Subject: Companion robot for care homes and private homes

We run care homes and also supply families who look after an old relative. We need a small wheeled telepresence robot that patrols the rooms, reminds people of their medicine and carries video calls on a 10 inch touch screen face. Expect 2,000 a year. It is a middle-priced product: cost counts, but not ahead of safety.

It works indoors between beds and chairs, so keep it within 450 mm wide, 400 mm long and 950 mm high, and let it turn on the spot in a 600 mm passage. One carer must be able to lift it: 14 kg at most. It patrols at 0.3 m/s and answers a call at 0.6 m/s. Our floors have 1:12 ramps and bevelled sills of up to 8 mm. It must notice furniture, glass doors and stairs going down.

The face should turn 50 degrees to either side while the base stands still, and look at eyes between 0.7 and 1.6 m high from 1.5 m away. Residents will grab the head, and hands will get in its way; it must yield without breaking. Tipped by 15 degrees in any direction, the robot must come back upright. Some people will try to lean on it, so tell us plainly what it can't take.

One press must stop all driving and head movement. The robot must then stay put on a ramp and its head must not drop, while the call goes on. People who can't manage a touch screen need four real keys.

It should work for four hours between charges and return by itself to our existing dock. That has two sprung pins, 36 mm apart and 78 mm above the floor, which give 29.4 V at 2 A, with an infrared beacon midway between them. Our technicians must be able to change the battery. The covers are wiped with a damp cloth, and hair must not wind into the wheels.

**Design reasoning**

**What the rooms and the residents ask**

I plan for 12 kg. On a 1:12 ramp that pulls back with 12 × 9.81 / 12 = 9.8 N, or 0.37 N·m at each of two 152 mm wheels. For the head I take two rough cases: 60 N on an ear, which is 10 N·m about the neck, and a 50 N grab at the tilt axis while the base is held.

A robot under 950 mm is lower than most of the eyes it meets. A taller one could look level, but its weight would sit higher on the same small footprint. I keep it low, with the tilt axis at 710 mm, and let the face look up. Eyes at 1.6 m, 1.5 m away, need atan(890/1500) = 31 degrees.

**Four points on an uneven floor**

Turning on the spot calls for two driven wheels on one axle. With only a rear caster, a stop at 0.8 m/s² shifts the load line 0.8 / 9.81 × 234 = 19 mm forward. The centre of gravity, estimated at 234 mm high, lies only 13 mm behind the axle, so the robot would nose over. It therefore gets a caster at each end, touching the floor 76 mm ahead and 167 mm behind.

Four rigid wheels would leave the driven ones hanging at the foot of a ramp. Sprung casters would cure that, but the body would dive at each stop. So the casters are rigid and the axle is sprung. Both drives hang on one folded steel trailing arm, which lets the wheels drop 7.1 mm. The ramp's foot asks 76 / 12 × 167 / 243 = 4.4 mm, and an 8 mm sill 5.5 mm. Two springs of 2.4 N/mm, pressed 9 mm, add 43 N to the drives' own weight.

Each gearmotor gives 1 N·m continuously against the ramp's 0.37, and 90 rpm, which is 0.72 m/s. Its shaft plugs into a wheel shaft on two 608 bearings, so the gearbox carries no weight. A spring-applied brake holds 0.8 N·m at each wheel. 0.5 would hold the robot on a ramp too, but if the stop were pressed while it rolled down at 0.3 m/s, it would still run 160 mm. With 0.8 it slows at (2 × 0.8 / 0.076 − 9.8) / 12 = 0.94 m/s² and runs 48 mm. More than 12 × 1.8 × 0.076 / 2 = 0.82 N·m would be wasted, since I expect the tyres to slide at about 1.8 m/s².

**Weight low, sight clear**

The battery has seven cells in series, because 7 × 4.2 V is the dock's 29.4 V. It holds 197 Wh and stands in the base. In the torso, some 270 mm higher, its 1.08 kg would raise the centre of gravity by 24 mm.

The lidar must see chair legs, so it scans about 170 mm above the floor. On the head it would look over them. It stands in a window through the foot of the torso, and the torso rests on a pillar at each side. The price is a view of about 70 degrees ahead and under 60 behind; the sides are seen only when the robot turns. Three sonar pairs cover glass ahead, and four slanted infrared sensors watch for stairs.

A hat-shaped spine of 1.5 mm steel runs up through both pillars and carries the head. Load-bearing covers would save it, but then the torso couldn't be opened for service without taking the head down.

**A neck that turns, yields and passes cables**

A servo directly under the neck would block the cable path and take every grab on its own bearings. Instead a hollow spindle with a 14 mm bore turns in two 6804 bearings, and the servo stands beside it and drives through 20 and 30 teeth. The bearings are 15 mm apart, and the 50 N grab acts 214 mm above the lower one, so the upper one sees about 710 N, against a static rating above 2 kN.

Panning needs only about 0.1 N·m, mostly to start and stop the head; 1 N·m is available. A tolerance ring in the pinion slips at 0.8 N·m, which is 1.2 at the neck, or 7 N on an ear. A steel post ends the travel at 60 degrees each way. That limit lets the cables simply twist, without a slip ring.

**A head that stays up without current**

The screen and its glass alone, 0.47 kg some 82 mm ahead of the tilt axis, ask 0.37 N·m; I estimate 0.6 for the whole head. A spur gearmotor would let it drop when the stop button is pressed. A self-locking worm gearmotor holds it, gives 1 N·m and drives through a ring that slips at 2 N·m. Travel is 5 degrees down and 35 up. Without a stop, a head forced further would end against the covers or its cables, so two dogs on the left coupling turn in a steel plate and meet it at both ends. 60 N on the head's farthest edge, 128 mm from the axis, is 7.7 N·m: 700 N on each dog, or about 90 MPa at its root, a third of what its aluminium bears. If play leaves it all to one dog, that becomes two thirds.

**One press, and what stays alive**

The stop button on the back breaks the supply of the brake coils, both head drives and the relay that feeds the wheel motors. The computers stay on. It faces up and back on a 35 degree lean, so that a press pushes the robot down as well as forward.

**Processes for 2,000 a year**

Covers are injection moulded: the volume bears the moulds, and machined or folded shells would cost hand work on every robot. This asks for draft, even walls of about 2.5 mm and cored bosses. Base and torso shells are flame-retardant ABS, because the battery and power circuits are inside. Frames are laser cut and folded, in zinc-plated steel below and aluminium in the neck and head, so a hole can move without a new tool. Shafts, hubs and bearing housings are turned. Motors, casters, lidar, sensors, computers and display are bought.

**Cables, assembly and service**

Power climbs one pillar and signals the other. The neck's leads pass the spindle with their plugs on, and the head's own lead plugs in at the top of the neck.

The cradle goes into the axle bridge first, then base shell, deck, window lining and spine. The lidar passes in through the window. Wheel drives follow, then the chassis with casters and boards from below, the tray and the wheels. The torso front goes on, the finished head unit is lowered onto the spine and held by four screws, and the rear cover closes the torso. The battery comes last, through a door in the belly on four screws.

**Check against the brief**

- Size: met; 388 mm wide over the hub caps, about 332 long with the contacts and 829 high. With the head turned aside and raised it is at most about 376 long and 836 high.
- Turning in 600 mm: met; it sweeps about 440 mm.
- Mass: met by estimate, about 12 kg; to be weighed. Lifting is missed: there are no handles to lift it by. It needs a grip on each side of the torso, fixed to the spine; both torso moulds change. Its shape has to be worked out: deep enough for fingers, clear of the cables, and nothing that invites leaning.
- Speed: 0.72 m/s, met only on mapped floor without ramps, sills or drops. Elsewhere it keeps to 0.3 m/s. Will that do for a call? The buyer must say.
- Stairs: missed, for want of margin; at 0.3 m/s it stops in 56 mm plus 9 mm of delay, and sees the floor about 80 mm ahead of the caster. The margin is thin; to be tested. The front sensors must look further ahead, which also allows gentler braking on ramps; how far has to be worked out. In reverse it keeps to 0.1 m/s.
- Furniture and glass: to be tested, with the lidar's blind sides in mind.
- Ramps and sills: wheel travel met, 5.5 of 7.1 mm. Grip on sills is to be tested, since the springs relax as the wheels drop. So is braking down a ramp: it asks 0.8 + 9.81 / 12 = 1.6 m/s², or 2 × 0.8 / 0.076 / 12 = 1.75 when the stop button applies the brakes, and I expect the tyres to slide at about 1.8.
- Face: met; 60 degrees each way against 50, and 35 up against 31. Eyes at 0.7 m ask atan(10/1500) = 0.4 degrees down, against 5.
- Yielding: both axes slip; the force on a trapped hand is to be tested, and so is that nothing breaks in a grab. Steel stops end both travels. At the pan stops the level head comes within about 18 mm of the shoulders, so the controller lifts it there.
- Tipping: about 19 degrees at the worst diagonal (81 mm of base to 234 of height), met by estimate; to be tested.
- Leaning: not possible. I estimate that 9 N at the head lifts the tail, and a hard shove overturns the robot. It is nothing to hold on to. To make it harder to overturn, the front caster must move forward into the 400 − 332 = 68 mm of length still free; how far depends on the wheels' travel, and the front sensors' view must move forward with it.
- Stop: holds on the ramp, 0.8 against 0.37 N·m. Pressed while rolling down at 0.3 m/s, it runs about 48 mm by estimate; the tyres' grip is to be tested, and ramps are for patrol speed only. A press of more than about 20 N could lift the tail, so the button has to work at half of that. The head stays up and the call goes on: met.
- Calls and reminders: the 10.1 inch touch display, camera, four microphones and two loudspeakers are drawn; the software for both has still to be worked out.
- Keys: met, four.
- Running time: met by estimate; 197 Wh / 28 W = 7 hours.
- Dock: met; contacts 36 mm apart at 78 mm, with the receiver between them. Finding the dock unaided is to be tested.
- Battery change: met, but the robot must be laid down and four screws undone.
- Cleaning and hair: the plastic covers bear a damp cloth, but whether water gets past the keys to their board is to be tested, and vents and grilles don't keep out spray. Wheel wells and sealed bearings face the hair at the driven wheels; to be tested. The casters have nothing against it: their axles need guards.
- Cost: not costed; pieces, moulds and assembly must be priced before release.

**Next**

1. Draw the changes named under mass, stairs, leaning and hair; the model that follows has none of them yet.
2. Hold its release until all four are drawn and tested. Put the question about speed to the buyer first, since the sensors' reach depends on the answer.

design.py (build123d, millimetres) builds the pieces and their assembly, and ends with product, the parts list, where each made piece names the folder of its shop programs. Its other words: bodies: what moves as one, the first standing still; joins: how the copies of a body hold; joints: a tree, each at 0 in the pose drawn; stops: copies that meet at the end of a range; couples: gears, screws, belts and cables; rolls: how it runs on the floor; springs: their two ends; cables: drawn only; order: each copy with the way it comes from, and how far; show: about six seconds of the product at work; along: threaded on before the wire is fixed; limbs: a latch, tab or flap that bends as part of its piece; yearly: how many are made in a year; spec: the ratings, loads, sizes and flows of such a product; drives: what moves each axis. Part 1 of 4:

FILE: design.py
"""Elder care patrol and video-call robot: two driven wheels, two casters, a lidar in a window, and a screen head that pans and tilts."""

from functools import cache
from math import acos, cos, degrees, pi, radians, sin, tan

from build123d import *


# ---------------------------------------------------------------- sizes
# x is to the right, y to the rear and z up; the origin is on the floor under the middle of the wheel axle.
WALL = 2.5  # moulded shells
DRAFT = 1
COVE, SMALL_COVE = 1.2, 0.6  # radii of the inside corners between moulded walls, and of those at ribs and thin walls
SHUT_OFF = 3  # the lean of edges at which a mould's halves shut on each other
SEAM = 0.4  # gap between two shells
LAP, LAP_LIP, LAP_PLAY = 2.5, 1.15, 0.15  # a half lap in a seam: its depth, the outer lip
FAR = 600  # past everything

# Sculpted bodies, one row a ring from the bottom up: height at the sides, at the front and at the rear,
# half width, depth to the front, depth to the rear, fullness (2 is an ellipse). Depths
BASE_ROWS = ((30, 30, 30, 217, 131, 220, 2.1), (117, 64, 45, 211, 129, 218, 2.1), (167, 83, 76, 182, 127, 213, 2.1), (165, 109, 110, 151, 125, 185, 2.1),
             (169, 137, 136, 125, 117, 137, 2.1), (179, 160, 158, 105, 93, 98, 2.2), (195, 188, 187, 93, 80, 79, 2.4), (216, 216, 216, 88, 75, 75, 2.5),
             (243, 243, 243, 86, 73, 73, 2.5), (270, 270, 270, 85, 72, 72, 2.5))
TRAY_ROWS = ((34, 34, 34, 154, 52, 166, 2.1), (43, 43, 43, 180, 90, 190, 2.1), (51, 51, 51, 200, 117, 206, 2.1), (60, 60, 60, 205, 121, 210, 2.1), (72, 72, 72, 206, 122, 211, 2.1))
TORSO_ROWS = ((230, 230, 230, 86, 73, 73, 2.5), (290, 290, 290, 86, 73, 73, 2.5), (350, 350, 350, 86, 73, 73, 2.5), (410, 410, 410, 85, 73, 74, 2.5),
              (455, 455, 455, 85, 73, 76, 2.5), (495, 495, 495, 88, 80, 80, 2.5), (530, 530, 530, 97, 98, 86, 2.5), (570, 570, 570, 104, 99, 92, 2.5),
              (605, 605, 605, 106, 100, 99, 2.5), (640, 640, 640, 107, 101, 105, 2.5))
BOWL_ROWS = ((562, 560, 568, 44, 44, 44, 2), (571, 545, 598, 59, 59, 59, 2), (587, 534, 613, 76, 76, 76, 2))  # the hollow round the neck, from inside out
# The head's rings follow each other from the face to the back.
HEAD_ROWS = ((-80, -80, -80, 140, 96, 96, 6), (-55, -55, -55, 139, 90, 90, 5), (-25, -25, -25, 136, 86, 86, 4), (5, 5, 5, 128, 79, 79, 3.3),
             (35, 35, 35, 110, 67, 67, 2.8), (60, 60, 60, 76, 46, 46, 2.4), (72, 72, 72, 30, 18, 18, 2.2))

# Wheels
WHEEL_D, TYRE_W, TYRE_T, TRACK = 152, 38, 6, 342
AXLE_Z = WHEEL_D / 2
TREAD_GROOVES = 72
RIM_D, RIM_W = WHEEL_D - 2 * TYRE_T, 36
CAP_D = 132  # hub cap
WELL_X, WELL_DEPTH, WELL_T, WELL_SCREWS = 148, 21, 1.8, [(-24, 30), (24, 30)]  # wheel well; its screws count from the axle

# Base shell
BASE_HALF, BASE_TAIL, PILLAR_TOP = 170, 196, 243
BASE_EDGE, SKIRT_R, CHEEK_BEVEL = 4, 15, 2.5
ARCH_R = WHEEL_D / 2 + 5
SKIRT = ((0, 53), (70, 53), (150, 59), (160, 62), (166, 69))  # lower edge seen from the front: x, z
WINDOW_HALF, WINDOW_TOP, WINDOW_R, BROW_Z = 55, 267, 17, 237
CHANNEL_Z, DECK_Z, DECK_FRONT, DECK_REAR = 138, 143, -108, 126
CHEEK_LINE = ((-102, 145), (-87, 161), (-74, 181), (-66, 208), (-63, 238), (-61, 268))  # front edge of the window: y, z
HEEL_LINE = ((114, 145), (96, 158), (77, 178), (66, 207), (63, 238), (61, 268))  # its rear edge
PANEL_LINE = ((-129, 53), (-128, 90), (-125, 120), (-121, 136))  # the centre panel's face: y, z
PANEL_BOW = 450
BASE_SONAR = (123, -94, 109)  # middle of a scoop's floor
SONAR_PITCH, SONAR_HOLE = 24, 12
SHELL_SCREWS = [(x, y) for x in (-42, 42) for y in (-50, 46)]
NOSE_SCREWS, TAIL_SCREWS = [(-80, -88), (80, -88)], [(-79, 167), (79, 167)]
COLLAR_COVE = 1  # at the foot of the lidar's collar, between the arch's cheeks
DECK_SCREWS = [(x, 52) for x in (-22, 22)]
TAIL_Z, TAIL_LEAN, CONTACT_X, CONTACT_H = 78, 3, 18, 7  # charging contacts, 3 prouder than all else on the tail
SWITCH_AT, SWITCH_HOLE = (30, 112), (19.2, 12.9)  # main switch, in the deck behind the lidar
SPIGOT_Y = 32  # where the pillars' spigots begin
TRAY_HALF, TRAY_Z, TRAY_TOP = 147, 38, 64
LIDAR_Y, LIDAR_D, LIDAR_SPLIT, LIDAR_TOP, LIDAR_LID = -10, 93, 159, 185, 4

# Torso
FACET_Y, FACET_R = -65, 500
SHOULDER_Z, SHOULDER_SLOPE, CREST_Z = 609, 32, 617  # the collar: its height and slope on the neck's axis, and its top
SHOULDER_R, SHOULDER_CROWN = 215, 180  # its radius from front to rear, and across
COVER_DROP = 3.4  # upright thickness of the shoulder cover
KEY_Z, KEY_L, KEY_H, KEY_SPLIT, KEY_GAP = 502, 93, 14, 21, 1.4
TORSO_SONAR_Z = 393
GRILLE_X, GRILLE_Z, GRILLE_COUNT, GRILLE_PITCH, GRILLE_HOLE = 67, 409, (5, 15), (3.8, 5), 2.2
GRILLE_FADE = (1.4, 1.8)  # the holes of the two outer rows at each end
STOP_Z, STOP_Y, STOP_LEAN, STOP_HOLE = 430, 74, 35, 16.25  # stop button on the back; it is pressed forward and down
FRONT_SCREWS = [(x, z) for x in (-68, 68) for z in (300, 470)]
REAR_SCREWS = [(x, z) for x in (-38, 38) for z in (300, 470)]
TORSO_TIES, TIE_SEAT = [(-72, 503), (72, 503)], -38  # screws that join the two halves
COVER_RIBS = [((x, 0, 608), (0, 1, 0)) for x in (-50, 0, 50)] + [((0, 30, 581), (side, 0, 0)) for side in (-1, 1)]  # toward the rear half's rim
COVER_SCREWS, COVER_SEAT = [(-84, 13), (84, 13)], 564
SPEAKER_X, SPEAKER_Y, SPEAKER_EARS = 58, -38, 84
TORSO_SONAR_Y, SONAR_EARS = -50, 48  # the face that a sonar is screwed to
KEY_BOARD_Y, KEY_BOARD_HOLES = -50, [(x, z) for x in (-42, 42) for z in (-12, 12)]
SWITCH_H, KEY_PLAY = 5.1, 0.3  # a 6 x 6 tactile switch, and the gap between it and its key
KEY_RAIL_Y, KEY_ARM_T, KEY_RAIL_Z, KEY_RAIL_HOLES = -54, 1.1, -27, (-21, 21)

# Neck and head; the head's sizes count from the tilt axis
TILT_Z = 710
PAN_RANGE, TILT_RANGE = 60, (-5, 35)  # the screen is lower than the eyes of those who lie, sit or stand, so it looks up
NECK_FOOT, NECK_FOOT_D, NECK_WAIST, NECK_D = 542, 103, 618, 90
FACE_Y, FACE_W, FACE_H, FACE_FULLNESS, FACE_DEPTH, FACE_RIM = -86, 280, 190, 6, 10, 3.5
SCREEN_W, SCREEN_H, SCREEN_Z = 217, 136, -9
DISPLAY_W, DISPLAY_H, DISPLAY_T, GLASS_T = 229, 149, 6.2, 1.8  # 10.1 inch panel
DISPLAY_Z, DISPLAY_PLAY = SCREEN_Z + 3, 0.7  # its wide border is at the top
TAPE_T, TAPE_PORT = 1, 2.5  # the tape under the glass, and its holes for the microphones
LEDGE_Y = FACE_Y + GLASS_T + TAPE_T
LEDGE_BACK = LEDGE_Y + 2
CAMERA_Z, LIGHT_SENSOR = 72, (-38, 82)
CAMERA_D, LIGHT_SENSOR_D = 6, 4  # their barrels, which end behind the glass
FACE_RIBS = [((x, 0), (0, 0, end)) for end, xs in ((1, (-50, 50)), (-1, (-70, 70))) for x in xs] + [((0, 0), (side, 0, 0)) for side in (-1, 1)]  # toward the head shell's rim
CAMERA_Y, CAMERA_HOLES = -73.5, [(-24, 76), (16, 76)]
MIC_X, MIC_Z, MIC_PITCH, MIC_EARS, MIC_PORT, MIC_BOARD_T = 70, 76, 28, 14, 1.8, 1.2  # two bars of two microphones
MIC_GASKET, MIC_GASKET_SQUEEZED, MIC_INSERT_D = (2, 6, 2), 1.4, 3  # the gasket's bore, outside and thickness
MIC_Y = LEDGE_BACK + MIC_GASKET_SQUEEZED
MIC_PORTS, MIC_HOLES = ([(side * MIC_X + end * span / 2, MIC_Z) for side in (-1, 1) for end in (-1, 1)] for span in (MIC_PITCH, MIC_EARS))
HEAD_WALL, HEAD_BACK, NECK_SLOT_HALF, HOOD_COVE = 2.2, 64, 47, 1
HOOD_TOP, HOOD_R, HOOD_FRONT, HOOD_NOTCH = 28, 30, -10, 21  # the hood over the neck's dome, and its notch round the carrier's cheeks
HEAD_VENT_X = 70
THROAT_LINE, THROAT_R = ((-71, -100), (-60, -66), (80, -62)), 10  # behind the chin the head is cut away over the shoulders: y, z
EAR_D, EAR_TIP, KNOB_D, KNOB_TIP, EAR_Y = 62, 166, 42, 119, -10
FACE_SCREWS = [(x, z) for x in (-124, 124) for z in (-32, 32)]
HEAD_SCREWS = [(x, z) for x in (-76, 76) for z in (-52, 60)]
CARRIER_Y, CARRIER_T = -74, 2

# Chassis and wheel drives, all
SHEET_T, BEND_R = 2, 2
CHASSIS_Z, CHASSIS_T = 54, 3
CHASSIS_TOP = CHASSIS_Z + CHASSIS_T
CHASSIS_FRONT, CHASSIS_REAR, CHASSIS_HALF = -106, 180, 142
CRADLE_HALF, CRADLE_T, CRADLE_FRONT, CRADLE_GAP = 122, 3, -68, 1.7  # the gap to the bridge holds a bush's flange and 0.7 of play a side, for the scatter of both folded widths
PIVOT_Y, PIVOT_Z, GUIDE_Y = -48, 73, 38  # the cradle swings on the front pins; the rear ones guide and stop it
SWING = (-8.5, 1.5)  # the wheels drop 7.1 and rise 1.3
WHEEL_DROP = PIVOT_Y * sin(radians(SWING[0]))
PIN_D, PIN_L, BUSH_D, BUSH_PRESS, BUSH_FLANGE = 8, 5.5, 10, 0.06, (15, 1)
SPRING_X, SPRING_SEAT, SPRING_SPIGOT, TONGUE_W = 94, 101, 8, 24
SPRING_D, SPRING_WIRE, SPRING_COILS, SPRING_FREE = 11, 1.1, 5.5, 23
BRIDGE_HALF, BRIDGE_DEPTH, BRIDGE_TOP, BRIDGE_T = CRADLE_HALF - CRADLE_T - CRADLE_GAP, 58, 118, 3
BRIDGE_SCREWS = [(x, y) for x in (-102, 102) for y in (-42, 42)]
TRAY_SCREWS = [(s * x, y) for s in (-1, 1) for x, y in ((62, -34), (80, 40), (80, 142))]
CLIFF_EARS, CLIFF_LOOK, CLIFF_HOLE = 18, 40, 10  # a cliff sensor looks 40 degrees off the face that it is screwed to
FRONT_CLIFF, FRONT_CLIFF_TURN = (BASE_SONAR[0], 71), 38  # x and z on the sonar's tab; it sees the floor at x 179, y -156
REAR_CLIFF, REAR_CLIFF_TURN = (126, 137), 52  # x and y under the chassis; it sees the floor at x 172, y 173
CLIFF_WINDOWS = [(s * x, y) for s in (-1, 1) for x, y in ((139, -97), (126, 137))]
PANEL_SCREWS = [(x, z) for x in (-38, 38) for z in (76, 116)]
MOTOR_X, MOTOR_D, MOTOR_PCD = 118, 37, 31  # 37 mm gearmotor with an 8 mm D shaft, M3 on a 31 circle
HOUSING_D, HOUSING_L, HOUSING_FLANGE_D, HOUSING_PCD = 40, 44, 54, 47
WHEEL_BEARINGS = (20, 37)  # from the motor's face to each 608 bearing
SHAFT_START, SHAFT_END, SHAFT_HEAD_D, SHAFT_D, SHAFT_FLAT, SET_SCREW_AT = 3.5, 64.4, 16, 8, 3, 11
CASTER_YS, CASTER_D, CASTER_TRAIL, CASTER_HOLES, CASTER_TURN = (-90, 153), 40, 14, 30, -25
CASTER_OPENINGS = ((-76, 83), (157.5, 62))  # in the tray: y and diameter
BATTERY, BATTERY_Y = (136, 58, 70), 91
BATTERY_PLUG, BATTERY_LEAD_HOLE = (12, 4.5), (-100, 146)  # y and z of its socket and of its fuse; where its lead comes up through the chassis
DOOR, DOOR_STANDOFF = (180, 64), 16
DOOR_SCREWS = [(x, BATTERY_Y + y) for x in (-81, 81) for y in (-24, 24)]
PAD, PAD_CORNER, PAD_SQUEEZED = (100, 20, 4), 3, 2.7
STRAP_SCREW_X = 80
POWER_BOARD, POWER_AT = (136, 46), (0, 150)
SIDE_BOARD, SIDE_AT = (52, 70), (115, 96)
BOARD_T, BOARD_EDGE, BOARD_CORNER, STANDOFF = 1.6, 4, 2, 10

# Spine, pan and tilt, all
SPINE_T, SPINE_HALF, SPINE_LIP, SPINE_FRONT, SPINE_REAR, SPINE_TOP = 1.5, 61, 76, -21.5, 29.5, 486
SPINE_FEET = [(x, y) for x in (-71, 71) for y in (-8, 16)]
BODY_BOARD, BODY_Z = (90, 56), 350
PAN_Z, PAN_T, PAN_SCREWS = 512, 3, [(13, 523), (13, 548)]  # behind the torso's seam, where a driver reaches them
PAN_SIDE_TOP, PAN_PLAY, PAN_REST = 534, 0.3, 40  # play a side between the spine's horns; half width of the tongue that rests on its web
PAN_HOUSING_D, PAN_HOUSING_L, PAN_FLANGE_D, PAN_PCD = 38, 22, 53, 46
MODULE, GEAR_TEETH, PINION_TEETH, GEAR_Z, GEAR_W, PINION_W, GEAR_PCD = 1.5, 30, 20, 518, 16.5, 10, 29
BACKLASH = 0.25  # the mesh would bind 0.34 closer; the plate locates servo and housing within 0.25
PINION_X = MODULE * (GEAR_TEETH + PINION_TEETH) / 2
TABLE_Z, TABLE_D, SPINDLE_D, SPINDLE_BORE, SPINDLE_FOOT = NECK_FOOT, 50, 20, 14, 485
NECK_DISC_D, NECK_FRAME_Z = 97, TABLE_Z + SHEET_T
PAN_STOP_X, PAN_STOP_D, PAN_STOP_FOOT_D = -39, 8, 14
NECK_FRAME_HALF, NECK_FRAME_FRONT, NECK_FRAME_REAR, NECK_TAB_Z = 28, -21, 26, 738
NECK_FEET = [(x, y) for x in (-17, 17) for y in (-11, 11)]
NECK_SCREWS = [(-8, 4), (8, 4)]
SERVO_HOLES, SERVO_CASE, SPLINE_D, SPLINE_L = [(a, b) for a in (-34, 14) for b in (-5, 5)], 8.5, 5.9, 4.5  # standard servo, 25 tooth spline
NECK_SOCKET_AT, NECK_SOCKET = (-7, -13), (7, 11)
CLUTCH_D, CLUTCH_L = 10, 12
TILT_HOUSING_D, TILT_HOUSING_L, TILT_PCD = 38, 7, 31
CHEEK_X, COUPLING_PCD, GROMMET_Y, GROMMET_HOLE = 51, 26, -44, 16
COMPUTER, COMPUTER_X = (60, 88), -92
TIE_H, PILLAR_TIE, BRIDGE_TIE, NECK_TIE_Z = 9.5, (18, 272), (80, 49), 622  # cable ties: how far they stand off, and where

# Sockets on the boards, from each board's middle, all
KEY_BOARD = (92, 32)
POWER_SOCKETS = {"battery": (-7, -10), "switch": (56, 4), "dock": (-50, 18), "drive": (50, -15), "body": (35, -17), "navigation": (-26, 0)}
DRIVE_SOCKETS = {"power": (-0.5, 29), "left motor": (-21, 17), "right motor": (21, 17), "link": (0, -30), "left sonar": (-11, -30), "right sonar": (11, -30),
                 "left front cliff": (-21, -19), "right front cliff": (21, -19), "left rear cliff": (-21, 2), "right rear cliff": (21, 2), "dock": (-21, -8),
                 "left brake": (-14.5, 4), "right brake": (14.5, 4)}
BODY_SOCKETS = {"power": (-45, -8), "link": (45, -8), "pan": (-30, 28), "stop": (-20, 28), "tilt": (-8, 28), "head": (8, 28), "keys": (23, 28),
                "sonar": (-26, 14), "left speaker": (36, 14), "right speaker": (-36, 14)}
KEY_SOCKET = (0, -11)


# ---------------------------------------------------------------- modelling helpers
ON_Z = (Align.CENTER, Align.CENTER, Align.MIN)
HEAD_RINGS = Plane((0, 0, 0), x_dir=(1, 0, 0), z_dir=(0, 1, 0))
TAIL = Plane((0, BASE_TAIL, TAIL_Z), x_dir=(1, 0, 0), z_dir=(0, cos(radians(TAIL_LEAN)), sin(radians(TAIL_LEAN))))
STOP_SEAT = Plane((0, STOP_Y, STOP_Z), x_dir=(1, 0, 0), z_dir=(0, cos(radians(STOP_LEAN)), sin(radians(STOP_LEAN))))


def across(y):
    """The plane at y, seen from the front: its axes are x and z, and it faces forward."""
    return Plane.XZ.offset(-y)


def facing(origin, way):
    """The place of a part whose own z points along way."""
    return Plane(origin, x_dir=(0, 1, 0) if Vector(way).X else (1, 0, 0), z_dir=way).location


def on_circle(diameter, count, start=0):
    turns = [radians(start + 360 * k / count) for k in range(count)]
    return [(diameter / 2 * cos(turn), diameter / 2 * sin(turn)) for turn in turns]


def corners(size, inset=BOARD_EDGE):
    """The four screw holes of a board, from its middle."""
    return [(a * (size[0] / 2 - inset), b * (size[1] / 2 - inset)) for a in (-1, 1) for b in (-1, 1)]


def brick(x0, x1, y0, y1, z0, z1):
    return Solid.make_box(abs(x1 - x0), abs(y1 - y0), abs(z1 - z0), Plane((min(x0, x1), min(y0, y1), min(z0, z1))))


def peg(origin, way, diameter, length, draft=0):
    """A round peg from origin along way, which widens by draft."""
    plane, far_r = Plane(origin, z_dir=way), diameter / 2 + length * tan(radians(draft))
    return Solid.make_cone(diameter / 2, far_r, length, plane) if draft else Solid.make_cylinder(diameter / 2, length, plane)


def rib(origin, way, along, length, height, thickness=1.2):
    """A drafted rib: its free edge is centred on origin, and it runs height along way into a wall."""
    lean = height * tan(radians(0.6))
    edge = Plane(origin, x_dir=along, z_dir=way)
    return Solid.make_loft([Wire.make_rect(length, thickness, edge), Wire.make_rect(length + 2 * lean, thickness + 2 * lean, edge.offset(height))], True)


def gap_to(body, origin, way):
    """How far it is from origin along way to the body's surface."""
    ray = Axis(Vector(origin) + Vector(0.02, 0.02, 0.02), way)  # just off a dome's pole
    return min(d for point, _ in body.find_intersection_points(ray) if (d := (point - ray.position).dot(ray.direction)) > 0)


def rim_rib(room, start, toward, way, length, height, play=0.3, thickness=1.4):
    """A rib that backs the rim of the next shell, where that lies from start along toward; it runs height along way into its own shell."""
    return rib(Vector(start) + Vector(toward) * (gap_to(room, start, toward) - play - length / 2), way, toward, length, height, thickness)


def bosses(room, tips, way, screw=2.9):
    """The room less a cored boss for a thread-forming screw from each tip along way to the wall."""
    lengths = [gap_to(room, tip, way) for tip in tips]
    with BuildPart() as left:
        add(room)
        add([peg(tip, way, 2 * screw, length + 12, 0.6) for tip, length in zip(tips, lengths)], mode=Mode.SUBTRACT)
        add([peg(tip, way, round(0.8 * screw, 1), length - 0.3, -0.55) for tip, length in zip(tips, lengths)])
    return left.part


def well(seat, way, head, screw, depth):
    """The room for a screw that lies in a well; seat is the middle of the well's underside."""
    floor = Vector(seat) + Vector(way) * 2
    return [peg(floor, way, head, depth, 0.6), peg(Vector(seat) - Vector(way), way, screw + 0.5, 4)]


def well_wall(seat, way, head, depth):
    return peg(seat, way, head + 3.6, depth, 0.6)


def blended(rows, s):
    """The row at s on the cubic B-spline that the rows steer; it begins and ends in the first and last row."""
    first, last = ([2 * a - b for a, b in zip(*pair)] for pair in (rows[:2], rows[:-3:-1]))
    k = max(min(int(s), len(rows) - 2), 0)
    t = s - k
    weights = ((1 - t) ** 3, 3 * t**3 - 6 * t**2 + 4, -3 * t**3 + 3 * t**2 + 3 * t + 1, t**3)
    return [sum(w * v for w, v in zip(weights, column)) / 6 for column in zip(*[first, *rows, last][k : k + 4])]


def ring_point(row, turn):
    """A point of a ring, from its front (0) round the right side to its rear (pi)."""
    z, z_front, z_rear, half, front, rear, fullness = row
    reach = (abs(sin(turn)) ** fullness + abs(cos(turn)) ** fullness) ** (-1 / fullness)
    u, v = reach * sin(turn), -reach * cos(turn)
    return Vector(half * u, v * (front + rear + v * (rear - front)) / 2, z + v * (z_rear - z_front) / 2 + v * v * ((z_front + z_rear) / 2 - z))


RING_TURNS = [pi * k / 28 for k in range(29)]


def ring(points):
    """A closed ring from the points of its right half."""
    front, rear = (p.X / RING_TURNS[1] for p in (points[1], points[-2]))
    halves = (points, [(front, 0, 0), (-rear, 0, 0)]), ([Vector(-p.X, p.Y, p.Z) for p in points[::-1]], [(-rear, 0, 0), (front, 0, 0)])
    return Wire([Edge.make_spline(half, tangents, parameters=RING_TURNS, scale=False) for half, tangents in halves])


@cache
def skin(rows, wall=0):
    """The smooth solid that the rows steer; with wall, the room inside it."""
    rings, step, count = [], 0.01, 3 * (len(rows) - 1)
    for i in range(count + 1):
        row, below, above = (blended(rows, i / 3 + ds) for ds in (0, -step, step))
        points = []
        for turn in RING_TURNS:
            outward = (ring_point(row, turn + step) - ring_point(row, turn - step)).cross(ring_point(above, turn) - ring_point(below, turn))
            points.append(ring_point(row, turn) - outward.normalized() * wall)
        if i in (0, count):
            level = sum(p.Z for p in points) / len(points)
            points = [Vector(p.X, p.Y, level) for p in points]
        rings.append(ring(points))
    return Solid.make_loft(rings)


def slab(half, z0, z1, draft, radius=0):
    """All that lies between two planes at x = -half and half on z0, which part by draft on their way up to z1; radius rounds its lower corners."""
    top = half + (z1 - z0) * tan(radians(draft))
    with BuildPart() as between:
        with BuildSketch(Plane.XZ) as section:
            Polygon((-half, z0), (half, z0), (top, z1), (-top, z1), align=None)
            if radius:
                fillet(section.vertices().group_by(Axis.Y)[0], radius)
        extrude(amount=FAR, both=True)
    return between.part


def turned(*outline):
    """A solid of revolution about z from its outline in (radius, z) or (radius, z, fillet)."""
    with BuildPart() as body:
        with BuildSketch(Plane.XZ) as section:
            Polygon(*[p[:2] for p in outline], align=None)
            for r, z, radius in [p for p in outline if len(p) == 3]:
                fillet(section.vertices().sort_by_distance((r, z, 0))[0], radius)
        revolve(axis=Axis.Z)
    return body.part


def shell_of(form, room):
    """A moulding: the form that the cavity gives it, less the room that the core takes."""
    with BuildPart() as moulding:
        add(form)
        add(room, mode=Mode.SUBTRACT)
    return moulding.part


# ---------------------------------------------------------------- base covers
def base_body(wall=0):
    """The base with its flat sides and flat tail."""
    with BuildPart() as body:
        add(skin(BASE_ROWS, wall))
        add(slab(BASE_HALF + 2 - wall, 0, 300, -DRAFT), mode=Mode.INTERSECT)
        split(bisect_by=TAIL.offset(-wall), keep=Keep.BOTTOM)
        flats = [f for f in body.faces().filter_by(GeomType.PLANE) if abs(f.normal_at().X) > 0.9]
        fillet([e for f in flats for e in f.edges() if e.center().Z > BASE_ROWS[0][0] + 1], BASE_EDGE - wall)
    return body.part


def sonar_scoop(x):
    """The oval scoop in a cheek, with the two openings in its floor."""
    _, y, z = BASE_SONAR
    with BuildPart() as scoop:
        for depth, width in ((0, 21), (30, 39)):
            with BuildSketch(across(y - depth)), Locations((x, z)):
                SlotCenterToCenter(SONAR_PITCH, width, rotation=90)
        loft()
        fillet(scoop.faces().sort_by(Axis.Y)[-1].edges(), SMALL_COVE)
        add(sonar_openings(x, y, z))
    return scoop.part


def sonar_openings(x, y, z):
    mouth = turned((0, -6), (SONAR_HOLE / 2, -6), (SONAR_HOLE / 2, -1.3), (SONAR_HOLE / 2 + 3.9, 0.7), (0, 0.7))
    return [facing((x, y, z + rise), (0, -1, 0)) * mouth for rise in (-SONAR_PITCH / 2, SONAR_PITCH / 2)]


def scoop_backing(x):
    """The wall behind a scoop. It widens upward, so that the core draws down past it."""
    _, y, z = BASE_SONAR
    with BuildPart() as backing:
        for depth, r in ((-2.2, 11.4), (30, 21.1)):
            with BuildSketch(Plane((x, y - depth, z - SONAR_PITCH / 2), x_dir=(1, 0, 0), z_dir=(0, -1, 0.0095))):
                with BuildLine():
                    ThreePointArc((-r, 0), (0, -r), (r, 0))
                    Polyline((r, 0), (r + 0.6, 60), (-r - 0.6, 60), (-r, 0))
                make_face()
        loft()
        fillet(backing.faces().sort_by(Axis.Y)[-1].edges().sort_by(Axis.Z)[:-1], 2)
    return backing.part


def waist(inset, top):
    """The torso's outline at the pillars' seam, inset all round, up to top."""
    return skin(tuple((z, z, z, *TORSO_ROWS[0][3:]) for z in (PILLAR_TOP - 5, top)), inset)


def cheek_bevel():
    """What is taken off the right cheek's edge, along the centre panel and the window."""
    sections, x = [], WINDOW_HALF + CHEEK_BEVEL + 0.5
    for z in range(45, PILLAR_TOP + 12, 12):
        y, above = (-gap_to(skin(BASE_ROWS), (x, 0, height), (0, -1, 0)) for height in (z, z + 1))
        slope = 0.4 * Vector(above - y, 1).length
        sections.append(Wire.make_polygon([(x + 3, y - 3 * slope, z), (x - 5, y + 5 * slope, z), (x - 25, y - 8, z)]))
    return Solid.make_loft(sections)


@cache
def base_shell_form():
    bevel = cheek_bevel()
    with BuildPart() as form:
        add(base_body())
        add([bevel, bevel.mirror(Plane.YZ)], mode=Mode.SUBTRACT)
        split(bisect_by=Plane.XY.offset(PILLAR_TOP), keep=Keep.BOTTOM)
        add(waist(LAP_LIP + LAP_PLAY, PILLAR_TOP + LAP) - [brick(-FAR, FAR, -SPIGOT_Y, SPIGOT_Y, 0, FAR), brick(-SPINE_HALF, SPINE_HALF, -FAR, FAR, 0, FAR)])  # spigots for the torso
        add(slab(WINDOW_HALF, CHANNEL_Z, 300, 0.6, COVE), mode=Mode.SUBTRACT)
        add(peg((*SWITCH_AT, CHANNEL_Z - 5), (0, 0, 1), 25, 10, DRAFT), mode=Mode.SUBTRACT)
        add(peg((0, LIDAR_Y, CHANNEL_Z - 5), (0, 0, 1), LIDAR_D + 2, 10, DRAFT), mode=Mode.SUBTRACT)
        add([sonar_scoop(side * BASE_SONAR[0]) for side in (-1, 1)], mode=Mode.SUBTRACT)
        add([part for x, y in SHELL_SCREWS for part in well((x, y, BRIDGE_TOP), (0, 0, 1), 7, 3, 25)], mode=Mode.SUBTRACT)
        add([peg((x, y, CHANNEL_Z - 8.5), (0, 0, 1), 2.3, 10) for x, y in DECK_SCREWS], mode=Mode.SUBTRACT)
        with BuildSketch(TAIL):  # dock receiver and charging contacts
            Circle(4.1)
            with Locations((-CONTACT_X, 0), (CONTACT_X, 0)):
                Circle(2.2)
        extrude(amount=5, both=True, mode=Mode.SUBTRACT)
    return form.part


@cache
def base_shell_room():
    with BuildPart() as room:
        add(base_body(WALL))
        add(slab(WINDOW_HALF + WALL, CHANNEL_Z - WALL, 300, 0.6, COVE + WALL), mode=Mode.SUBTRACT)
        fillet(room.edges(Select.NEW), COVE)
        add([scoop_backing(side * BASE_SONAR[0]) for side in (-1, 1)], mode=Mode.SUBTRACT)
        fillet(room.edges(Select.NEW), COVE)
        add([well_wall((x, y, BRIDGE_TOP), (0, 0, 1), 7, 19) for x, y in SHELL_SCREWS], mode=Mode.SUBTRACT)
        fillet(room.edges(Select.NEW), COVE)
        add([peg((x, y, CHANNEL_Z - 10.5), (0, 0, 1), 5.8, 9, DRAFT) for x, y in DECK_SCREWS], mode=Mode.SUBTRACT)
        for x, y in TAIL_SCREWS:  # bosses for M4 heat-set inserts
            height = gap_to(skin(BASE_ROWS, WALL), (x, y, CHASSIS_TOP), (0, 0, 1))
            add(peg((x, y, CHASSIS_TOP), (0, 0, 1), 9, height + 12, 0.6), mode=Mode.SUBTRACT)
            add([peg((x, y, CHASSIS_TOP), (0, 0, 1), 5, 7), peg((x, y, CHASSIS_TOP), (0, 0, 1), 4.8, height - 0.5, -0.55)])
        with BuildSketch(Plane.XZ) as below:  # under the skirt
            edge = [*SKIRT[1:], (FAR, SKIRT[-1][1]), (FAR, -50)]
            Polygon(*[(-x, z) for x, z in edge], *edge[::-1], align=None)
            fillet([v for v in below.vertices() if abs(v.X) < SKIRT[-1][0] - 1], SKIRT_R)
        extrude(amount=FAR, both=True)
        for side in (-1, 1):  # wheel arches
            with BuildSketch(Plane.YZ.offset(side * (BASE_HALF - 6))):
                with BuildLine():
                    arch = CenterArc((0, AXLE_Z), ARCH_R, SHUT_OFF, 180 - 2 * SHUT_OFF)
                    Polyline(arch @ 1, arch @ 1 + (arch % 1) * 45, arch @ 0 - (arch % 0) * 45, arch @ 0)
                make_face()
            extrude(amount=side * 200)
        with BuildSketch(across(DECK_FRONT + 1)):  # opening for the centre panel
            Polygon((-WINDOW_HALF - 1.4, 0), (WINDOW_HALF + 1.4, 0), (WINDOW_HALF - 0.1, CHANNEL_Z + 1), (-WINDOW_HALF + 0.1, CHANNEL_Z + 1), align=None)
        extrude(amount=200)
    return bosses(room.part, [(x, y, BRIDGE_TOP) for x, y in NOSE_SCREWS], (0, 0, 1), 3.5)


def make_base_shell():
    return shell_of(base_shell_form(), base_shell_room())


def tray_body(wall=0):
    with BuildPart() as body:
        add(skin(TRAY_ROWS, wall))
        half, lean = (TRAY_HALF - wall - 0.5, SHUT_OFF) if wall else (TRAY_HALF, DRAFT)  # the front cliff windows break through the sides
        add(slab(half, TRAY_Z + wall, 100, lean), mode=Mode.INTERSECT)
        split(bisect_by=Plane((0, BASE_TAIL - 4 - wall, TRAY_TOP), z_dir=(0, 1, -tan(radians(DRAFT)))), keep=Keep.BOTTOM)
    return body.part


@cache
def bottom_tray_form():
    with BuildPart() as form:
        add(tray_body())
        add([peg((0, y, 20), (0, 0, 1), opening, 40, -DRAFT) for y, opening in CASTER_OPENINGS], mode=Mode.SUBTRACT)
        add([peg((x, y, 20), (0, 0, 1), 32, 50, -DRAFT) for x, y in CLIFF_WINDOWS], mode=Mode.SUBTRACT)
        add([part for x, y in TRAY_SCREWS for part in well((x, y, CHASSIS_Z), (0, 0, -1), 9, 4, 25)], mode=Mode.SUBTRACT)
        with BuildSketch(Plane.XY.offset(TRAY_Z - 1)):  # vents, and the opening for the battery door
            with Locations((0, 26)), GridLocations(8, 1, 13, 1):
                SlotOverall(36, 3, rotation=90)
            with Locations((0, BATTERY_Y)):
                RectangleRounded(DOOR[0] + 1.6, DOOR[1] + 1.6, 6)
        extrude(amount=6, mode=Mode.SUBTRACT)
    return form.part


@cache
def bottom_tray_room():
    with BuildPart() as room:
        add(tray_body(WALL))
        walls = [f for f in room.faces().filter_by(GeomType.PLANE) if abs(f.normal_at().Z) < 0.1]
        fillet([e for f in walls for e in f.edges().sort_by(Axis.Z)[:-1]], COVE)
        add([well_wall((x, y, CHASSIS_Z), (0, 0, -1), 9, 18) for x, y in TRAY_SCREWS], mode=Mode.SUBTRACT)
        fillet(room.edges(Select.NEW), COVE)
        add([rib((0, y, TRAY_Z + 7), (0, 0, -1), (1, 0, 0), 2 * TRAY_HALF - 60, 6) for y in (0, 53)], mode=Mode.SUBTRACT)
        fillet(room.edges(Select.NEW), SMALL_COVE)
        add(brick(-FAR, FAR, -FAR, FAR, TRAY_TOP, 200))
        for side in (-1, 1):  # the wheel housings pass here
            with BuildSketch(Plane.YZ.offset(side * (TRAY_HALF - 6))), Locations((0, AXLE_Z)):
                SlotCenterToCenter(2 * WHEEL_DROP, HOUSING_D + 4, rotation=90)
            extrude(amount=side * 200)
    return room.part


def make_bottom_tray():
    return shell_of(bottom_tray_form(), bottom_tray_room())


def well_cup(wall=0):
    """About the axle: y is up, z points outward from the well's back."""
    r, depth = ARCH_R - 0.8 - wall, WELL_DEPTH + bool(wall)
    return turned((0, wall), (r, wall, 1.5 * WELL_T - wall), (r + (depth - wall) * tan(radians(DRAFT)), depth), (0, depth))


WELL_LEG = WELL_X - BRIDGE_HALF
WELL_SEATS = [(x, y, -WELL_LEG) for x, y in WELL_SCREWS]


def wheel_well_form():
    with BuildPart() as form:
        add([well_cup(), *[well_wall(seat, (0, 0, 1), 7, WELL_LEG + 1) for seat in WELL_SEATS]])
        fillet(form.edges(Select.NEW), WELL_T / 2)
    return form.part


def wheel_well_room():
    with BuildPart() as room:
        add([well_cup(WELL_T), brick(-FAR, FAR, -FAR, FAR, WELL_DEPTH, FAR)])
        with BuildSketch(), Locations((0, -HOUSING_D / 2)):  # the wheel housing rises and drops in this slot
            SlotCenterToCenter(HOUSING_D, HOUSING_D + 4, rotation=90)
        extrude(amount=2 * WELL_T)
        with BuildSketch(Plane.YZ):  # open toward the floor
            Polygon((-26.1, 0), (-26, WELL_T + 1), (-6, WELL_DEPTH + 1), (-FAR, WELL_DEPTH + 1), (-FAR, 0), align=None)
        extrude(amount=FAR, both=True)
        add([part for seat in WELL_SEATS for part in well(seat, (0, 0, 1), 7, 3, WELL_LEG + 1)])
    return room.part


def make_wheel_well():
    """Shuts the tyre off from the boards. Its rim lies in the shell's arch."""
    return shell_of(wheel_well_form(), wheel_well_room())


def panel_body(wall=0):
    """The centre panel as a block, bowed in plan; its edges are drafted toward the front."""
    hub, foot, top = PANEL_LINE[0][0] + PANEL_BOW, PANEL_LINE[0][1], DECK_Z - 0.5
    with BuildPart() as body:
        with BuildSketch(Plane.YZ):
            with BuildLine():
                face = Spline((PANEL_LINE[0][0] + wall, foot - 5), *[(y + wall, z) for y, z in PANEL_LINE[1:]], (PANEL_LINE[-1][0] + 5 + wall, top + 5))
                Polyline(face @ 1, (-60, top + 5), (-60, foot - 5), face @ 0)
            make_face()
        revolve(axis=Axis((0, hub, 0), (0, 0, 1)), revolution_arc=30)
    with BuildPart() as panel:
        with BuildSketch(across(DECK_FRONT + 10 * bool(wall))), Locations((0, (foot + top) / 2)):
            RectangleRounded(2 * (WINDOW_HALF - 0.8 - wall), top - foot - 2 * wall, 2 if wall else 3.5)
        extrude(amount=40, taper=DRAFT)
        add(body.part.rotate(Axis((0, hub, 0), (0, 0, 1)), -15), mode=Mode.INTERSECT)
        fillet(panel.faces().sort_by(Axis.Y)[0].edges(), COVE if wall else 2)
    return panel.part


def centre_panel_form():
    with BuildPart() as form:
        add(panel_body())
        add(brick(-50, 50, DECK_FRONT, CHASSIS_FRONT + 5, 65, 130))
    return form.part


def centre_panel_room():
    with BuildPart() as room:
        add(panel_body(2.2))
        add(brick(-FAR, FAR, DECK_FRONT, 0, -FAR, FAR))
        with BuildSketch(Plane.YZ):  # the tray's rim passes behind it
            y, z = PANEL_LINE[0][0] + 7, TRAY_TOP + 1
            Polygon((y, 0), (0, 0), (0, z - y * tan(radians(SHUT_OFF))), (y, z), align=None)
        extrude(amount=FAR, both=True)
    return bosses(room.part, [(x, CHASSIS_FRONT, z) for x, z in PANEL_SCREWS], (0, -1, 0), 3.5)


def make_centre_panel():
    return shell_of(centre_panel_form(), centre_panel_room())


def deck_body(wall=0):
    """The black deck with the collar round the lidar; with wall, its underside."""
    with BuildPart() as body:
        with BuildSketch(Plane.XY.offset(CHANNEL_Z - bool(wall))), Locations((0, (DECK_FRONT + SEAM + DECK_REAR) / 2)):
            RectangleRounded(2 * (WINDOW_HALF - 0.3 - wall), DECK_REAR - DECK_FRONT - SEAM - 2 * wall, 1.5 if wall else 3)
        extrude(amount=DECK_Z - CHANNEL_Z + bool(wall) - wall, taper=DRAFT)
        if wall:
            fillet(body.edges().group_by(Axis.Z)[-1], COVE)
        with Locations((0, LIDAR_Y, DECK_Z - 4)):
            Cone(52 - wall, 49.8 - wall, LIDAR_SPLIT - DECK_Z + 4 + 2 * bool(wall), align=ON_Z)
        fillet(body.edges(Select.NEW), COLLAR_COVE + wall)
    return body.part


def lidar_deck_form():
    with BuildPart() as form:
        add(deck_body())
        add([peg((x, y, CHANNEL_Z - 1), (0, 0, 1), 3.2, 8) for x, y in DECK_SCREWS], mode=Mode.SUBTRACT)
        add([peg((x, y, DECK_Z - 2.5), (0, 0, 1), 6.4, 4, DRAFT) for x, y in DECK_SCREWS], mode=Mode.SUBTRACT)
        with BuildSketch(Plane.XY.offset(DECK_Z)), Locations(SWITCH_AT):
            Rectangle(*SWITCH_HOLE)
        extrude(amount=-4, mode=Mode.SUBTRACT)
    return form.part


def lidar_deck_room():
    with BuildPart() as room:
        add(deck_body(2.2))
        add([peg((x, y, CHANNEL_Z), (0, 0, 1), 10, 4, DRAFT) for x, y in DECK_SCREWS], mode=Mode.SUBTRACT)
        add(brick(-100, 100, -200, 200, 0, CHANNEL_Z + COVE) - slab(WINDOW_HALF - COVE, CHANNEL_Z, DECK_Z, 45))  # its foot is bevelled to clear the base shell's coves
    return room.part


def make_lidar_deck():
    return shell_of(lidar_deck_form(), lidar_deck_room())


def window_tunnel(grow):
    """The way through the window, with a brow at each end; its sides lean in on their way up."""
    mouth, throat = WINDOW_TOP - 2.5, BROW_Z
    with BuildPart() as tunnel:
        for y, top, r in ((-200, mouth, 15), (-58, mouth, 15), (-48, throat, 12), (48, throat, 12), (58, mouth, 15), (200, mouth, 15)):
            half = [WINDOW_HALF - 2.3 + grow - (z - DECK_Z) * tan(radians(0.55)) for z in (100, top + grow)]
            with BuildSketch(across(y + grow * 0.7 * (-1 if y > 0 else 1))) as section:
                Polygon((-half[0], 100), (half[0], 100), (half[1], top + grow), (-half[1], top + grow), align=None)
                fillet(section.vertices().group_by(Axis.Y)[-1], r + grow)
        loft(ruled=True)
        bends = tunnel.edges().filter_by(Plane.XZ).group_by(lambda edge: round(abs(edge.center().Y)))
        fillet(bends[0 if grow else 1], COVE)  # the arch's inside corners
    return tunnel.part


def window_arch_blank():
    """All that lies between the arch's front and rear edges."""
    with BuildPart() as blank:
        with BuildSketch(Plane.YZ):
            with BuildLine():
                Spline(*CHEEK_LINE)
                Spline(*HEEL_LINE)
                Line(CHEEK_LINE[-1], HEEL_LINE[-1])
                Polyline(CHEEK_LINE[0], (CHEEK_LINE[0][0] - 0.2, DECK_Z - 2), (HEEL_LINE[0][0] + 0.2, DECK_Z - 2), HEEL_LINE[0])
            make_face()
        extrude(amount=70, both=True)
    return blank.part


def window_arch_form():
    with BuildPart() as form:
        add(window_arch_blank())
        add(window_tunnel(2.1), mode=Mode.INTERSECT)
        web = SPINE_REAR - SPINE_T / 2  # two ribs take the spine's web between them
        add([rib((0, web + side * 1.7, BROW_Z + 7), (0, 0, -1), (1, 0, 0), 60, 5.5, 1.4) for side in (-1, 1)])
    return form.part


def window_arch_room():
    with BuildPart() as room:
        add(window_tunnel(0))
        add(brick(-FAR, FAR, -FAR, FAR, 0, DECK_Z))
    return room.part


def make_window_arch():
    return shell_of(window_arch_form(), window_arch_room())


# ---------------------------------------------------------------- torso and neck covers
def facet(wall=0):
    return peg((0, FACET_Y + FACET_R, 200), (0, 0, 1), 2 * (FACET_R - wall), 500)


@cache
def torso_body(wall=0):
    with BuildPart() as body:
        add(skin(TORSO_ROWS, wall))
        add(facet(wall), mode=Mode.INTERSECT)
    return body.part


@cache
def under_shoulder(drop=0, cove=0):
    """All that lies under the sloping collar and its bowl, or drop under them; cove rounds the ridge between the two."""
    slope, wall = radians(SHOULDER_SLOPE), 0.72 * drop
    hub = Plane((0, SHOULDER_R * sin(slope), SHOULDER_Z - SHOULDER_R * cos(slope)), x_dir=(1, 0, 0), z_dir=(0, 0, 1))
    floor = [(*[z - down * drop for z in row[:3]], *[r + out * drop for r in row[3:6]], 2) for row, (down, out) in zip(BOWL_ROWS, ((0.9, 0), (0.9, 0.1), (0.6, 0.6)))]
    rows = [(520, 520, 520, *[40 - drop] * 3, 2), *floor, (660, 660, 660, *[r + 3 for r in floor[-1][3:6]], 2)]
    with BuildPart() as under:
        with BuildSketch(hub):
            with BuildLine():
                crown = CenterArc((0, SHOULDER_R - SHOULDER_CROWN), SHOULDER_CROWN - wall, 35, 110)
                Polyline(crown @ 1, ((crown @ 1).X, 0), ((crown @ 0).X, 0), crown @ 0)
            make_face()
        revolve(axis=Axis(hub.origin, hub.x_dir))
        split(bisect_by=Plane.XY.offset(CREST_Z - drop), keep=Keep.BOTTOM)
        add(brick(-140, 140, -150, 150, 200, 470))
        add(Solid.make_loft([ring([ring_point(row, turn) for turn in RING_TURNS]) for row in rows[::-1]], True), mode=Mode.SUBTRACT)
        if cove:
            fillet(under.edges(Select.NEW), cove)
    return under.part


@cache
def torso_blank():
    """The torso above the pillars' seam, with the top of the window."""
    with BuildPart() as blank:
        add(torso_body())
        split(bisect_by=Plane.XY.offset(PILLAR_TOP + SEAM))
        with BuildSketch(Plane.XZ), Locations((0, WINDOW_TOP - 50)):
            RectangleRounded(2 * WINDOW_HALF, 100, WINDOW_R)
        extrude(amount=100, both=True, mode=Mode.SUBTRACT)
    return blank.part


def side_lap(foot, *steps):
    """What lies under the torso's sides at their seam, from the height foot up; each step is a depth under the surface, and its y."""
    outlines = []
    for inset, y in steps:
        side = []
        for i in range(1, 3 * len(TORSO_ROWS) - 2):
            point, below, above = (Vector(row[3], row[0]) for row in (blended(TORSO_ROWS, i / 3 + ds) for ds in (0, -0.01, 0.01)))
            side.append(point + (above - below).normalized().rotate(Axis.Z, 90) * inset)
        left, right = (Edge.make_spline([(way * p.X, y, p.Y) for p in side]) for way in (-1, 1))
        outlines.append(Wire([right, Edge.make_line(right @ 1, left @ 1), left, Edge.make_line(left @ 0, right @ 0)]))
    return Solid.make_loft(outlines, True).split(Plane.XY.offset(foot))


@cache
def foot_rebate():
    """Takes the pillars' spigots; it runs out toward the seam, so that the core draws."""
    half, lean = TORSO_ROWS[0][3] - WALL - 0.5, 100 * tan(radians(SHUT_OFF))
    with BuildPart() as rebate:
        with BuildSketch(Plane.XY.offset(PILLAR_TOP - 4)):
            Polygon(*both_sides([(half - lean, -100), (half, 0), (half - lean, 100)]), align=None)
            Rectangle(2 * (WINDOW_HALF - 1), FAR, mode=Mode.SUBTRACT)
        extrude(amount=LAP + SEAM + 4)
        add(waist(LAP_LIP, PILLAR_TOP + 2 * LAP), mode=Mode.INTERSECT)
    return rebate.part

def grille_hole(z):
    """The diameter of the holes in the row at z."""
    row = round((GRILLE_COUNT[1] - 1) / 2 - abs(z - GRILLE_Z) / GRILLE_PITCH[1])
    return GRILLE_FADE[row] if row < len(GRILLE_FADE) else GRILLE_HOLE


def torso_ribs(y):
    """Level ribs that stiffen a half of the torso, from y to its wall."""
    return [rib((0, y, z), (0, 1 if y > 0 else -1, 0), (1, 0, 0), 150, 25) for z in (284, 335, 461)]


@cache
def torso_front_form():
    with BuildPart() as form:
        add(torso_blank())
        add(under_shoulder(COVER_DROP + 0.1), mode=Mode.INTERSECT)
        with BuildSketch(across(-30)), Locations((0, KEY_Z)):
            SlotOverall(KEY_L + 1.2, KEY_H + 1.2)
        extrude(amount=50, mode=Mode.SUBTRACT)
        grille = [place.position + Vector(GRILLE_X, GRILLE_Z) for place in GridLocations(*GRILLE_PITCH, *GRILLE_COUNT).local_locations]
        add([peg((side * p.X, p.X - GRILLE_X - 42, p.Y), (0, -1, 0), grille_hole(p.Y) - 0.2, 16, 0.7) for p in grille for side in (-1, 1)], mode=Mode.SUBTRACT)
        add(sonar_openings(0, FACET_Y, TORSO_SONAR_Z), mode=Mode.SUBTRACT)
    return form.part


@cache
def torso_front_room():
    with BuildPart() as room:
        add(torso_body(WALL))
        add(torso_ribs(-57), mode=Mode.SUBTRACT)
        add(brick(-FAR, FAR, -SEAM / 2, FAR, 0, 900) - side_lap(WINDOW_TOP + 1, (LAP_LIP + LAP_PLAY, -1), (LAP_LIP + LAP_PLAY + 0.1, LAP - SEAM / 2)))
        add(side_lap(WINDOW_TOP, (WALL + 0.2, -3), (WALL - 0.2, LAP)))  # draft behind the tongue
        add(foot_rebate())
    small = [(side * SPEAKER_X, SPEAKER_Y, GRILLE_Z + end * SPEAKER_EARS / 2) for side in (-1, 1) for end in (-1, 1)]
    small += [(0, TORSO_SONAR_Y, TORSO_SONAR_Z + end * SONAR_EARS / 2) for end in (-1, 1)]
    small += [(x, KEY_BOARD_Y, KEY_Z + z) for x, z in KEY_BOARD_HOLES]
    small += [(x, KEY_RAIL_Y, KEY_Z + KEY_RAIL_Z) for x in KEY_RAIL_HOLES]
    large = [(x, y, z) for screws, y in ((FRONT_SCREWS, SPINE_FRONT), (TORSO_TIES, TIE_SEAT)) for x, z in screws]
    return bosses(bosses(room.part, small, (0, -1, 0)), large, (0, -1, 0), 3.5)


def make_torso_front():
    return shell_of(torso_front_form(), torso_front_room())


def stop_bulge(wall=0):
    """Carries the lower half of the stop button's slanted seat."""
    return peg((0, STOP_Y - 10, STOP_Z), (0, 1, 0), 40 - 2 * wall, 30, -5).split(STOP_SEAT.offset(-wall), Keep.BOTTOM)


def stop_hollow(wall=0):
    """Frees its upper half."""
    return peg((0, STOP_Y - 22, STOP_Z), (0, 1, 0), 36 + 2 * wall, 32, 12).split(STOP_SEAT.offset(-wall), Keep.TOP)


@cache
def torso_rear_form():
    with BuildPart() as form:
        add([torso_blank(), stop_bulge()])
        add([part for x, z in REAR_SCREWS for part in well((x, SPINE_REAR, z), (0, 1, 0), 9, 4, 60)], mode=Mode.SUBTRACT)
        add([part for x, z in TORSO_TIES for part in well((x, TIE_SEAT, z), (0, 1, 0), 8, 3.5, 110)], mode=Mode.SUBTRACT)
        add(stop_hollow(), mode=Mode.SUBTRACT)
        with BuildSketch(across(55)), Locations((0, BODY_Z + 14)), GridLocations(1, 7, 1, 6):  # vents
            SlotOverall(48, 2.6)
        extrude(amount=-30, mode=Mode.SUBTRACT)
    return form.part


@cache
def torso_rear_room():
    with BuildPart() as room:
        add(torso_body(WALL))
        add(torso_ribs(63), mode=Mode.SUBTRACT)
        add([well_wall((x, SPINE_REAR, z), (0, 1, 0), 9, 60) for x, z in REAR_SCREWS], mode=Mode.SUBTRACT)
        add(stop_bulge(WALL))
        add(stop_hollow(WALL), mode=Mode.SUBTRACT)
        add(brick(-FAR, FAR, -FAR, SEAM / 2, 0, 900))
        add([side_lap(WINDOW_TOP, (LAP_LIP, -1), (LAP_LIP + 0.1, LAP + SEAM / 2)), foot_rebate()])
        add([well_wall((x, TIE_SEAT, z), (0, 1, 0), 8, 110) for x, z in TORSO_TIES], mode=Mode.SUBTRACT)
        add(brick(-135, 135, -10, 135, 540, 700) - under_shoulder(COVER_DROP + 0.1))
    return room.part


def make_torso_rear():
    with BuildPart() as half:
        add(shell_of(torso_rear_form(), torso_rear_room()))
        add(peg(STOP_SEAT.origin, -STOP_SEAT.z_dir, STOP_HOLE, WALL + 1), mode=Mode.SUBTRACT)
    return half.part


@cache
def shoulder_cover_blank():
    """All that lies over the cover's underside, inside the torso's outline."""
    ribs = [rim_rib(torso_body(WALL), start, toward, (0, 0, 1), 7, 16) for start, toward in COVER_RIBS]
    with BuildPart() as blank:
        add(torso_body())
        split(bisect_by=Plane.XY.offset(500))
        add(peg((0, FACET_Y + FACET_R, 490), (0, 0, 1), 2 * FACET_R - 1.4, 150, 0.7), mode=Mode.INTERSECT)  # draft on the front edge
        add(bosses(under_shoulder(COVER_DROP, COVE), [(x, y, COVER_SEAT) for x, y in COVER_SCREWS], (0, 0, 1), 3.5) - ribs, mode=Mode.SUBTRACT)
        add(peg((0, 0, NECK_FOOT - 42), (0, 0, 1), NECK_FOOT_D + 1.8, 110, -0.6), mode=Mode.SUBTRACT)
        fillet(blank.edges(Select.NEW).filter_by(GeomType.BSPLINE), 0.4)  # blunts the underside of the bowl's lip
    return blank.part


def make_shoulder_cover():
    with BuildPart() as cover:
        add(shoulder_cover_blank())
        add(under_shoulder(), mode=Mode.INTERSECT)
    return cover.part


def neck_body(wall=0):
    r = NECK_D / 2 - wall
    with BuildPart() as body:
        with BuildSketch(Plane.XZ):
            with BuildLine():
                foot = (NECK_FOOT_D / 2 - wall, NECK_FOOT - 2)
                crown = CenterArc((0, TILT_Z - 0.5), r - 0.3, 0.7, 89.3)
                shaft = Line(crown @ 0, (r + 1, NECK_WAIST))
                TangentArc(shaft @ 1, foot, tangent=shaft % 1)
                Polyline(crown @ 1, (0, foot[1]), foot)
            make_face()
        revolve(axis=Axis.Z)
    return body.part


def neck_cover_form():
    with BuildPart() as form:
        add(neck_body())
        add([peg((side * 35, 0, TILT_Z), (side, 0, 0), 20, 20) for side in (-1, 1)], mode=Mode.SUBTRACT)  # for the tilt couplings
        add(peg((*NECK_SOCKET_AT, NECK_TAB_Z), (0, 0, 1), 17, 25, DRAFT), mode=Mode.SUBTRACT)  # for the head's plug
        add([part for x, y in NECK_SCREWS for part in well((x, y, NECK_TAB_Z), (0, 0, 1), 7, 3, 25)], mode=Mode.SUBTRACT)
    return form.part


def neck_cover_room():
    with BuildPart() as room:
        add(neck_body(2.2))
        add([well_wall((x, y, NECK_TAB_Z), (0, 0, 1), 7, 20) for x, y in NECK_SCREWS], mode=Mode.SUBTRACT)
        add(brick(-FAR, FAR, -FAR, FAR, 400, NECK_FOOT))
    return room.part


def make_neck_cover():
    return shell_of(neck_cover_form(), neck_cover_room())


KEY_EDGES = (-KEY_L / 2 - KEY_GAP / 2, -KEY_SPLIT, 0, KEY_SPLIT, KEY_L / 2 + KEY_GAP / 2)
KEY_XS = [round((a + b) / 2, 1) for a, b in zip(KEY_EDGES, KEY_EDGES[1:])]


def key_caps(wall=0):
    """The four keys, about the middle of the strip; with wall, their hollows."""
    with BuildPart() as caps:
        with BuildSketch(across(KEY_RAIL_Y + KEY_ARM_T + bool(wall))):
            SlotOverall(KEY_L - 2 * wall, KEY_H - 2 * wall)
            with Locations(*[(x, 0) for x in KEY_EDGES[1:-1]]):
                Rectangle(KEY_GAP + 2 * wall, 20, mode=Mode.SUBTRACT)
        extrude(amount=17, taper=0.6)
        add(Pos(0, 0, -KEY_Z) * facet(wall - 1.6), mode=Mode.INTERSECT)
        if wall:
            fillet(caps.edges().filter_by_position(Axis.Y, -FAR, KEY_RAIL_Y), SMALL_COVE)
    return caps.part


def make_key_strip():
    """Four keys, each on a springy arm from one rail; its stem meets a switch on the key board."""
    with BuildPart() as strip:
        add(key_caps())
        add(key_caps(1.3), mode=Mode.SUBTRACT)
        with BuildSketch(across(KEY_RAIL_Y + KEY_ARM_T)):
            with Locations((0, KEY_RAIL_Z)):
                RectangleRounded(76, 8, 2)
            with Locations(*[(x, (KEY_RAIL_Z - KEY_H / 2 + 1) / 2) for x in KEY_XS]):
                Rectangle(5, -KEY_RAIL_Z - KEY_H / 2 + 1)
            with Locations(*[(x, KEY_RAIL_Z) for x in KEY_RAIL_HOLES]):
                Circle(1.6, mode=Mode.SUBTRACT)
        extrude(amount=KEY_ARM_T)
        add([peg((x, KEY_BOARD_Y - SWITCH_H - KEY_PLAY, 0), (0, -1, 0), 2, 10.5 - x * x / (2 * FACET_R), DRAFT) for x in KEY_XS])
    return strip.part


# ---------------------------------------------------------------- head covers, about the tilt axis
FRAME_BACK = FACE_Y + FACE_DEPTH


def face_outline(inset, y):
    """The face's outline at y, inset all round."""
    row = (y, y, y, FACE_W / 2 - inset, FACE_H / 2 - inset, FACE_H / 2 - inset, FACE_FULLNESS)
    return HEAD_RINGS * ring([ring_point(row, turn) for turn in RING_TURNS])


def face_loft(*steps):
    return Solid.make_loft([face_outline(inset, y) for inset, y in steps], True)


def ledge_openings():
    """Where the display, the camera and the light sensor pass the glass's ledge and its tape."""
    with BuildSketch() as openings:
        with Locations((0, DISPLAY_Z)):
            RectangleRounded(DISPLAY_W + 2 * DISPLAY_PLAY, DISPLAY_H + 2 * DISPLAY_PLAY, 0.8)
        with Locations((0, CAMERA_Z - CAMERA_D)):
            SlotCenterToCenter(2 * CAMERA_D, CAMERA_D + 1, rotation=90)
        with Locations(LIGHT_SENSOR):
            Circle(LIGHT_SENSOR_D / 2 + 0.5)
    return extrude(across(FACE_Y) * openings.sketch, 8, dir=(0, 1, 0), mode=Mode.PRIVATE)


def make_glass_tape():
    """Double-sided foam tape. It bears only the screen's weight, under 0.4 kPa; the display's back is free."""
    openings = ledge_openings()
    with BuildPart() as tape:
        add(face_loft((FACE_RIM, LEDGE_Y - TAPE_T), (FACE_RIM, LEDGE_Y)))
        add([openings, *[peg((x, LEDGE_Y, z), (0, -1, 0), TAPE_PORT, TAPE_T) for x, z in MIC_PORTS]], mode=Mode.SUBTRACT)
    return tape.part


def face_frame_form():
    openings = ledge_openings()
    with BuildPart() as form:
        add(face_loft((1.1, FACE_Y), (0.2, FACE_Y + 1), (0, FRAME_BACK + 0.5)))
        add(face_loft((2.6, FRAME_BACK - 1), (2.8, FRAME_BACK + 4)))
        add(face_loft((FACE_RIM - 0.6, FACE_Y - 1), (FACE_RIM - 0.5, LEDGE_Y)), mode=Mode.SUBTRACT)
        fillet(form.edges().filter_by_position(Axis.Y, LEDGE_Y - 0.1, LEDGE_Y + 0.1), 0.5)  # it ends at the tape's edge
        add(openings, mode=Mode.SUBTRACT)
        add([peg((x, LEDGE_BACK, z), (0, -1, 0), MIC_GASKET[0], 4) for x, z in MIC_PORTS], mode=Mode.SUBTRACT)  # a port for each microphone
        add([peg((x, MIC_Y, z), (0, -1, 0), MIC_INSERT_D, 5) for x, z in MIC_HOLES], mode=Mode.SUBTRACT)  # for M2 heat-set inserts
    return form.part


def face_frame_room():
    ribs = [((x, FRAME_BACK + 3, z), toward) for (x, z), toward in FACE_RIBS]
    with BuildPart() as room:
        add(face_loft((2.4, LEDGE_BACK), (2.2, FRAME_BACK + 1)))
        fillet(room.faces().sort_by(Axis.Y)[0].edges(), COVE)
        add([rim_rib(head_body(HEAD_WALL), *place, (0, -1, 0), 6.5, 10, -1.8, 1.7) for place in ribs], mode=Mode.SUBTRACT)
        add(brick(-FAR, FAR, FRAME_BACK, 100, -FAR, FAR))
        add([rim_rib(head_body(HEAD_WALL), *place, (0, -1, 0), 4, 4) for place in ribs], mode=Mode.SUBTRACT)  # these centre the head shell
        add([peg((x, MIC_Y, z), (0, -1, 0), 2 * MIC_INSERT_D, 3, DRAFT) for x, z in MIC_HOLES], mode=Mode.SUBTRACT)  # these set the squeeze of the microphones' gaskets
    tips = [(x, y, z) for holes, y in ((FACE_SCREWS, CARRIER_Y), (CAMERA_HOLES, CAMERA_Y)) for x, z in holes]
    return bosses(room.part, tips, (0, -1, 0))


def make_face_frame():
    return shell_of(face_frame_form(), face_frame_room())
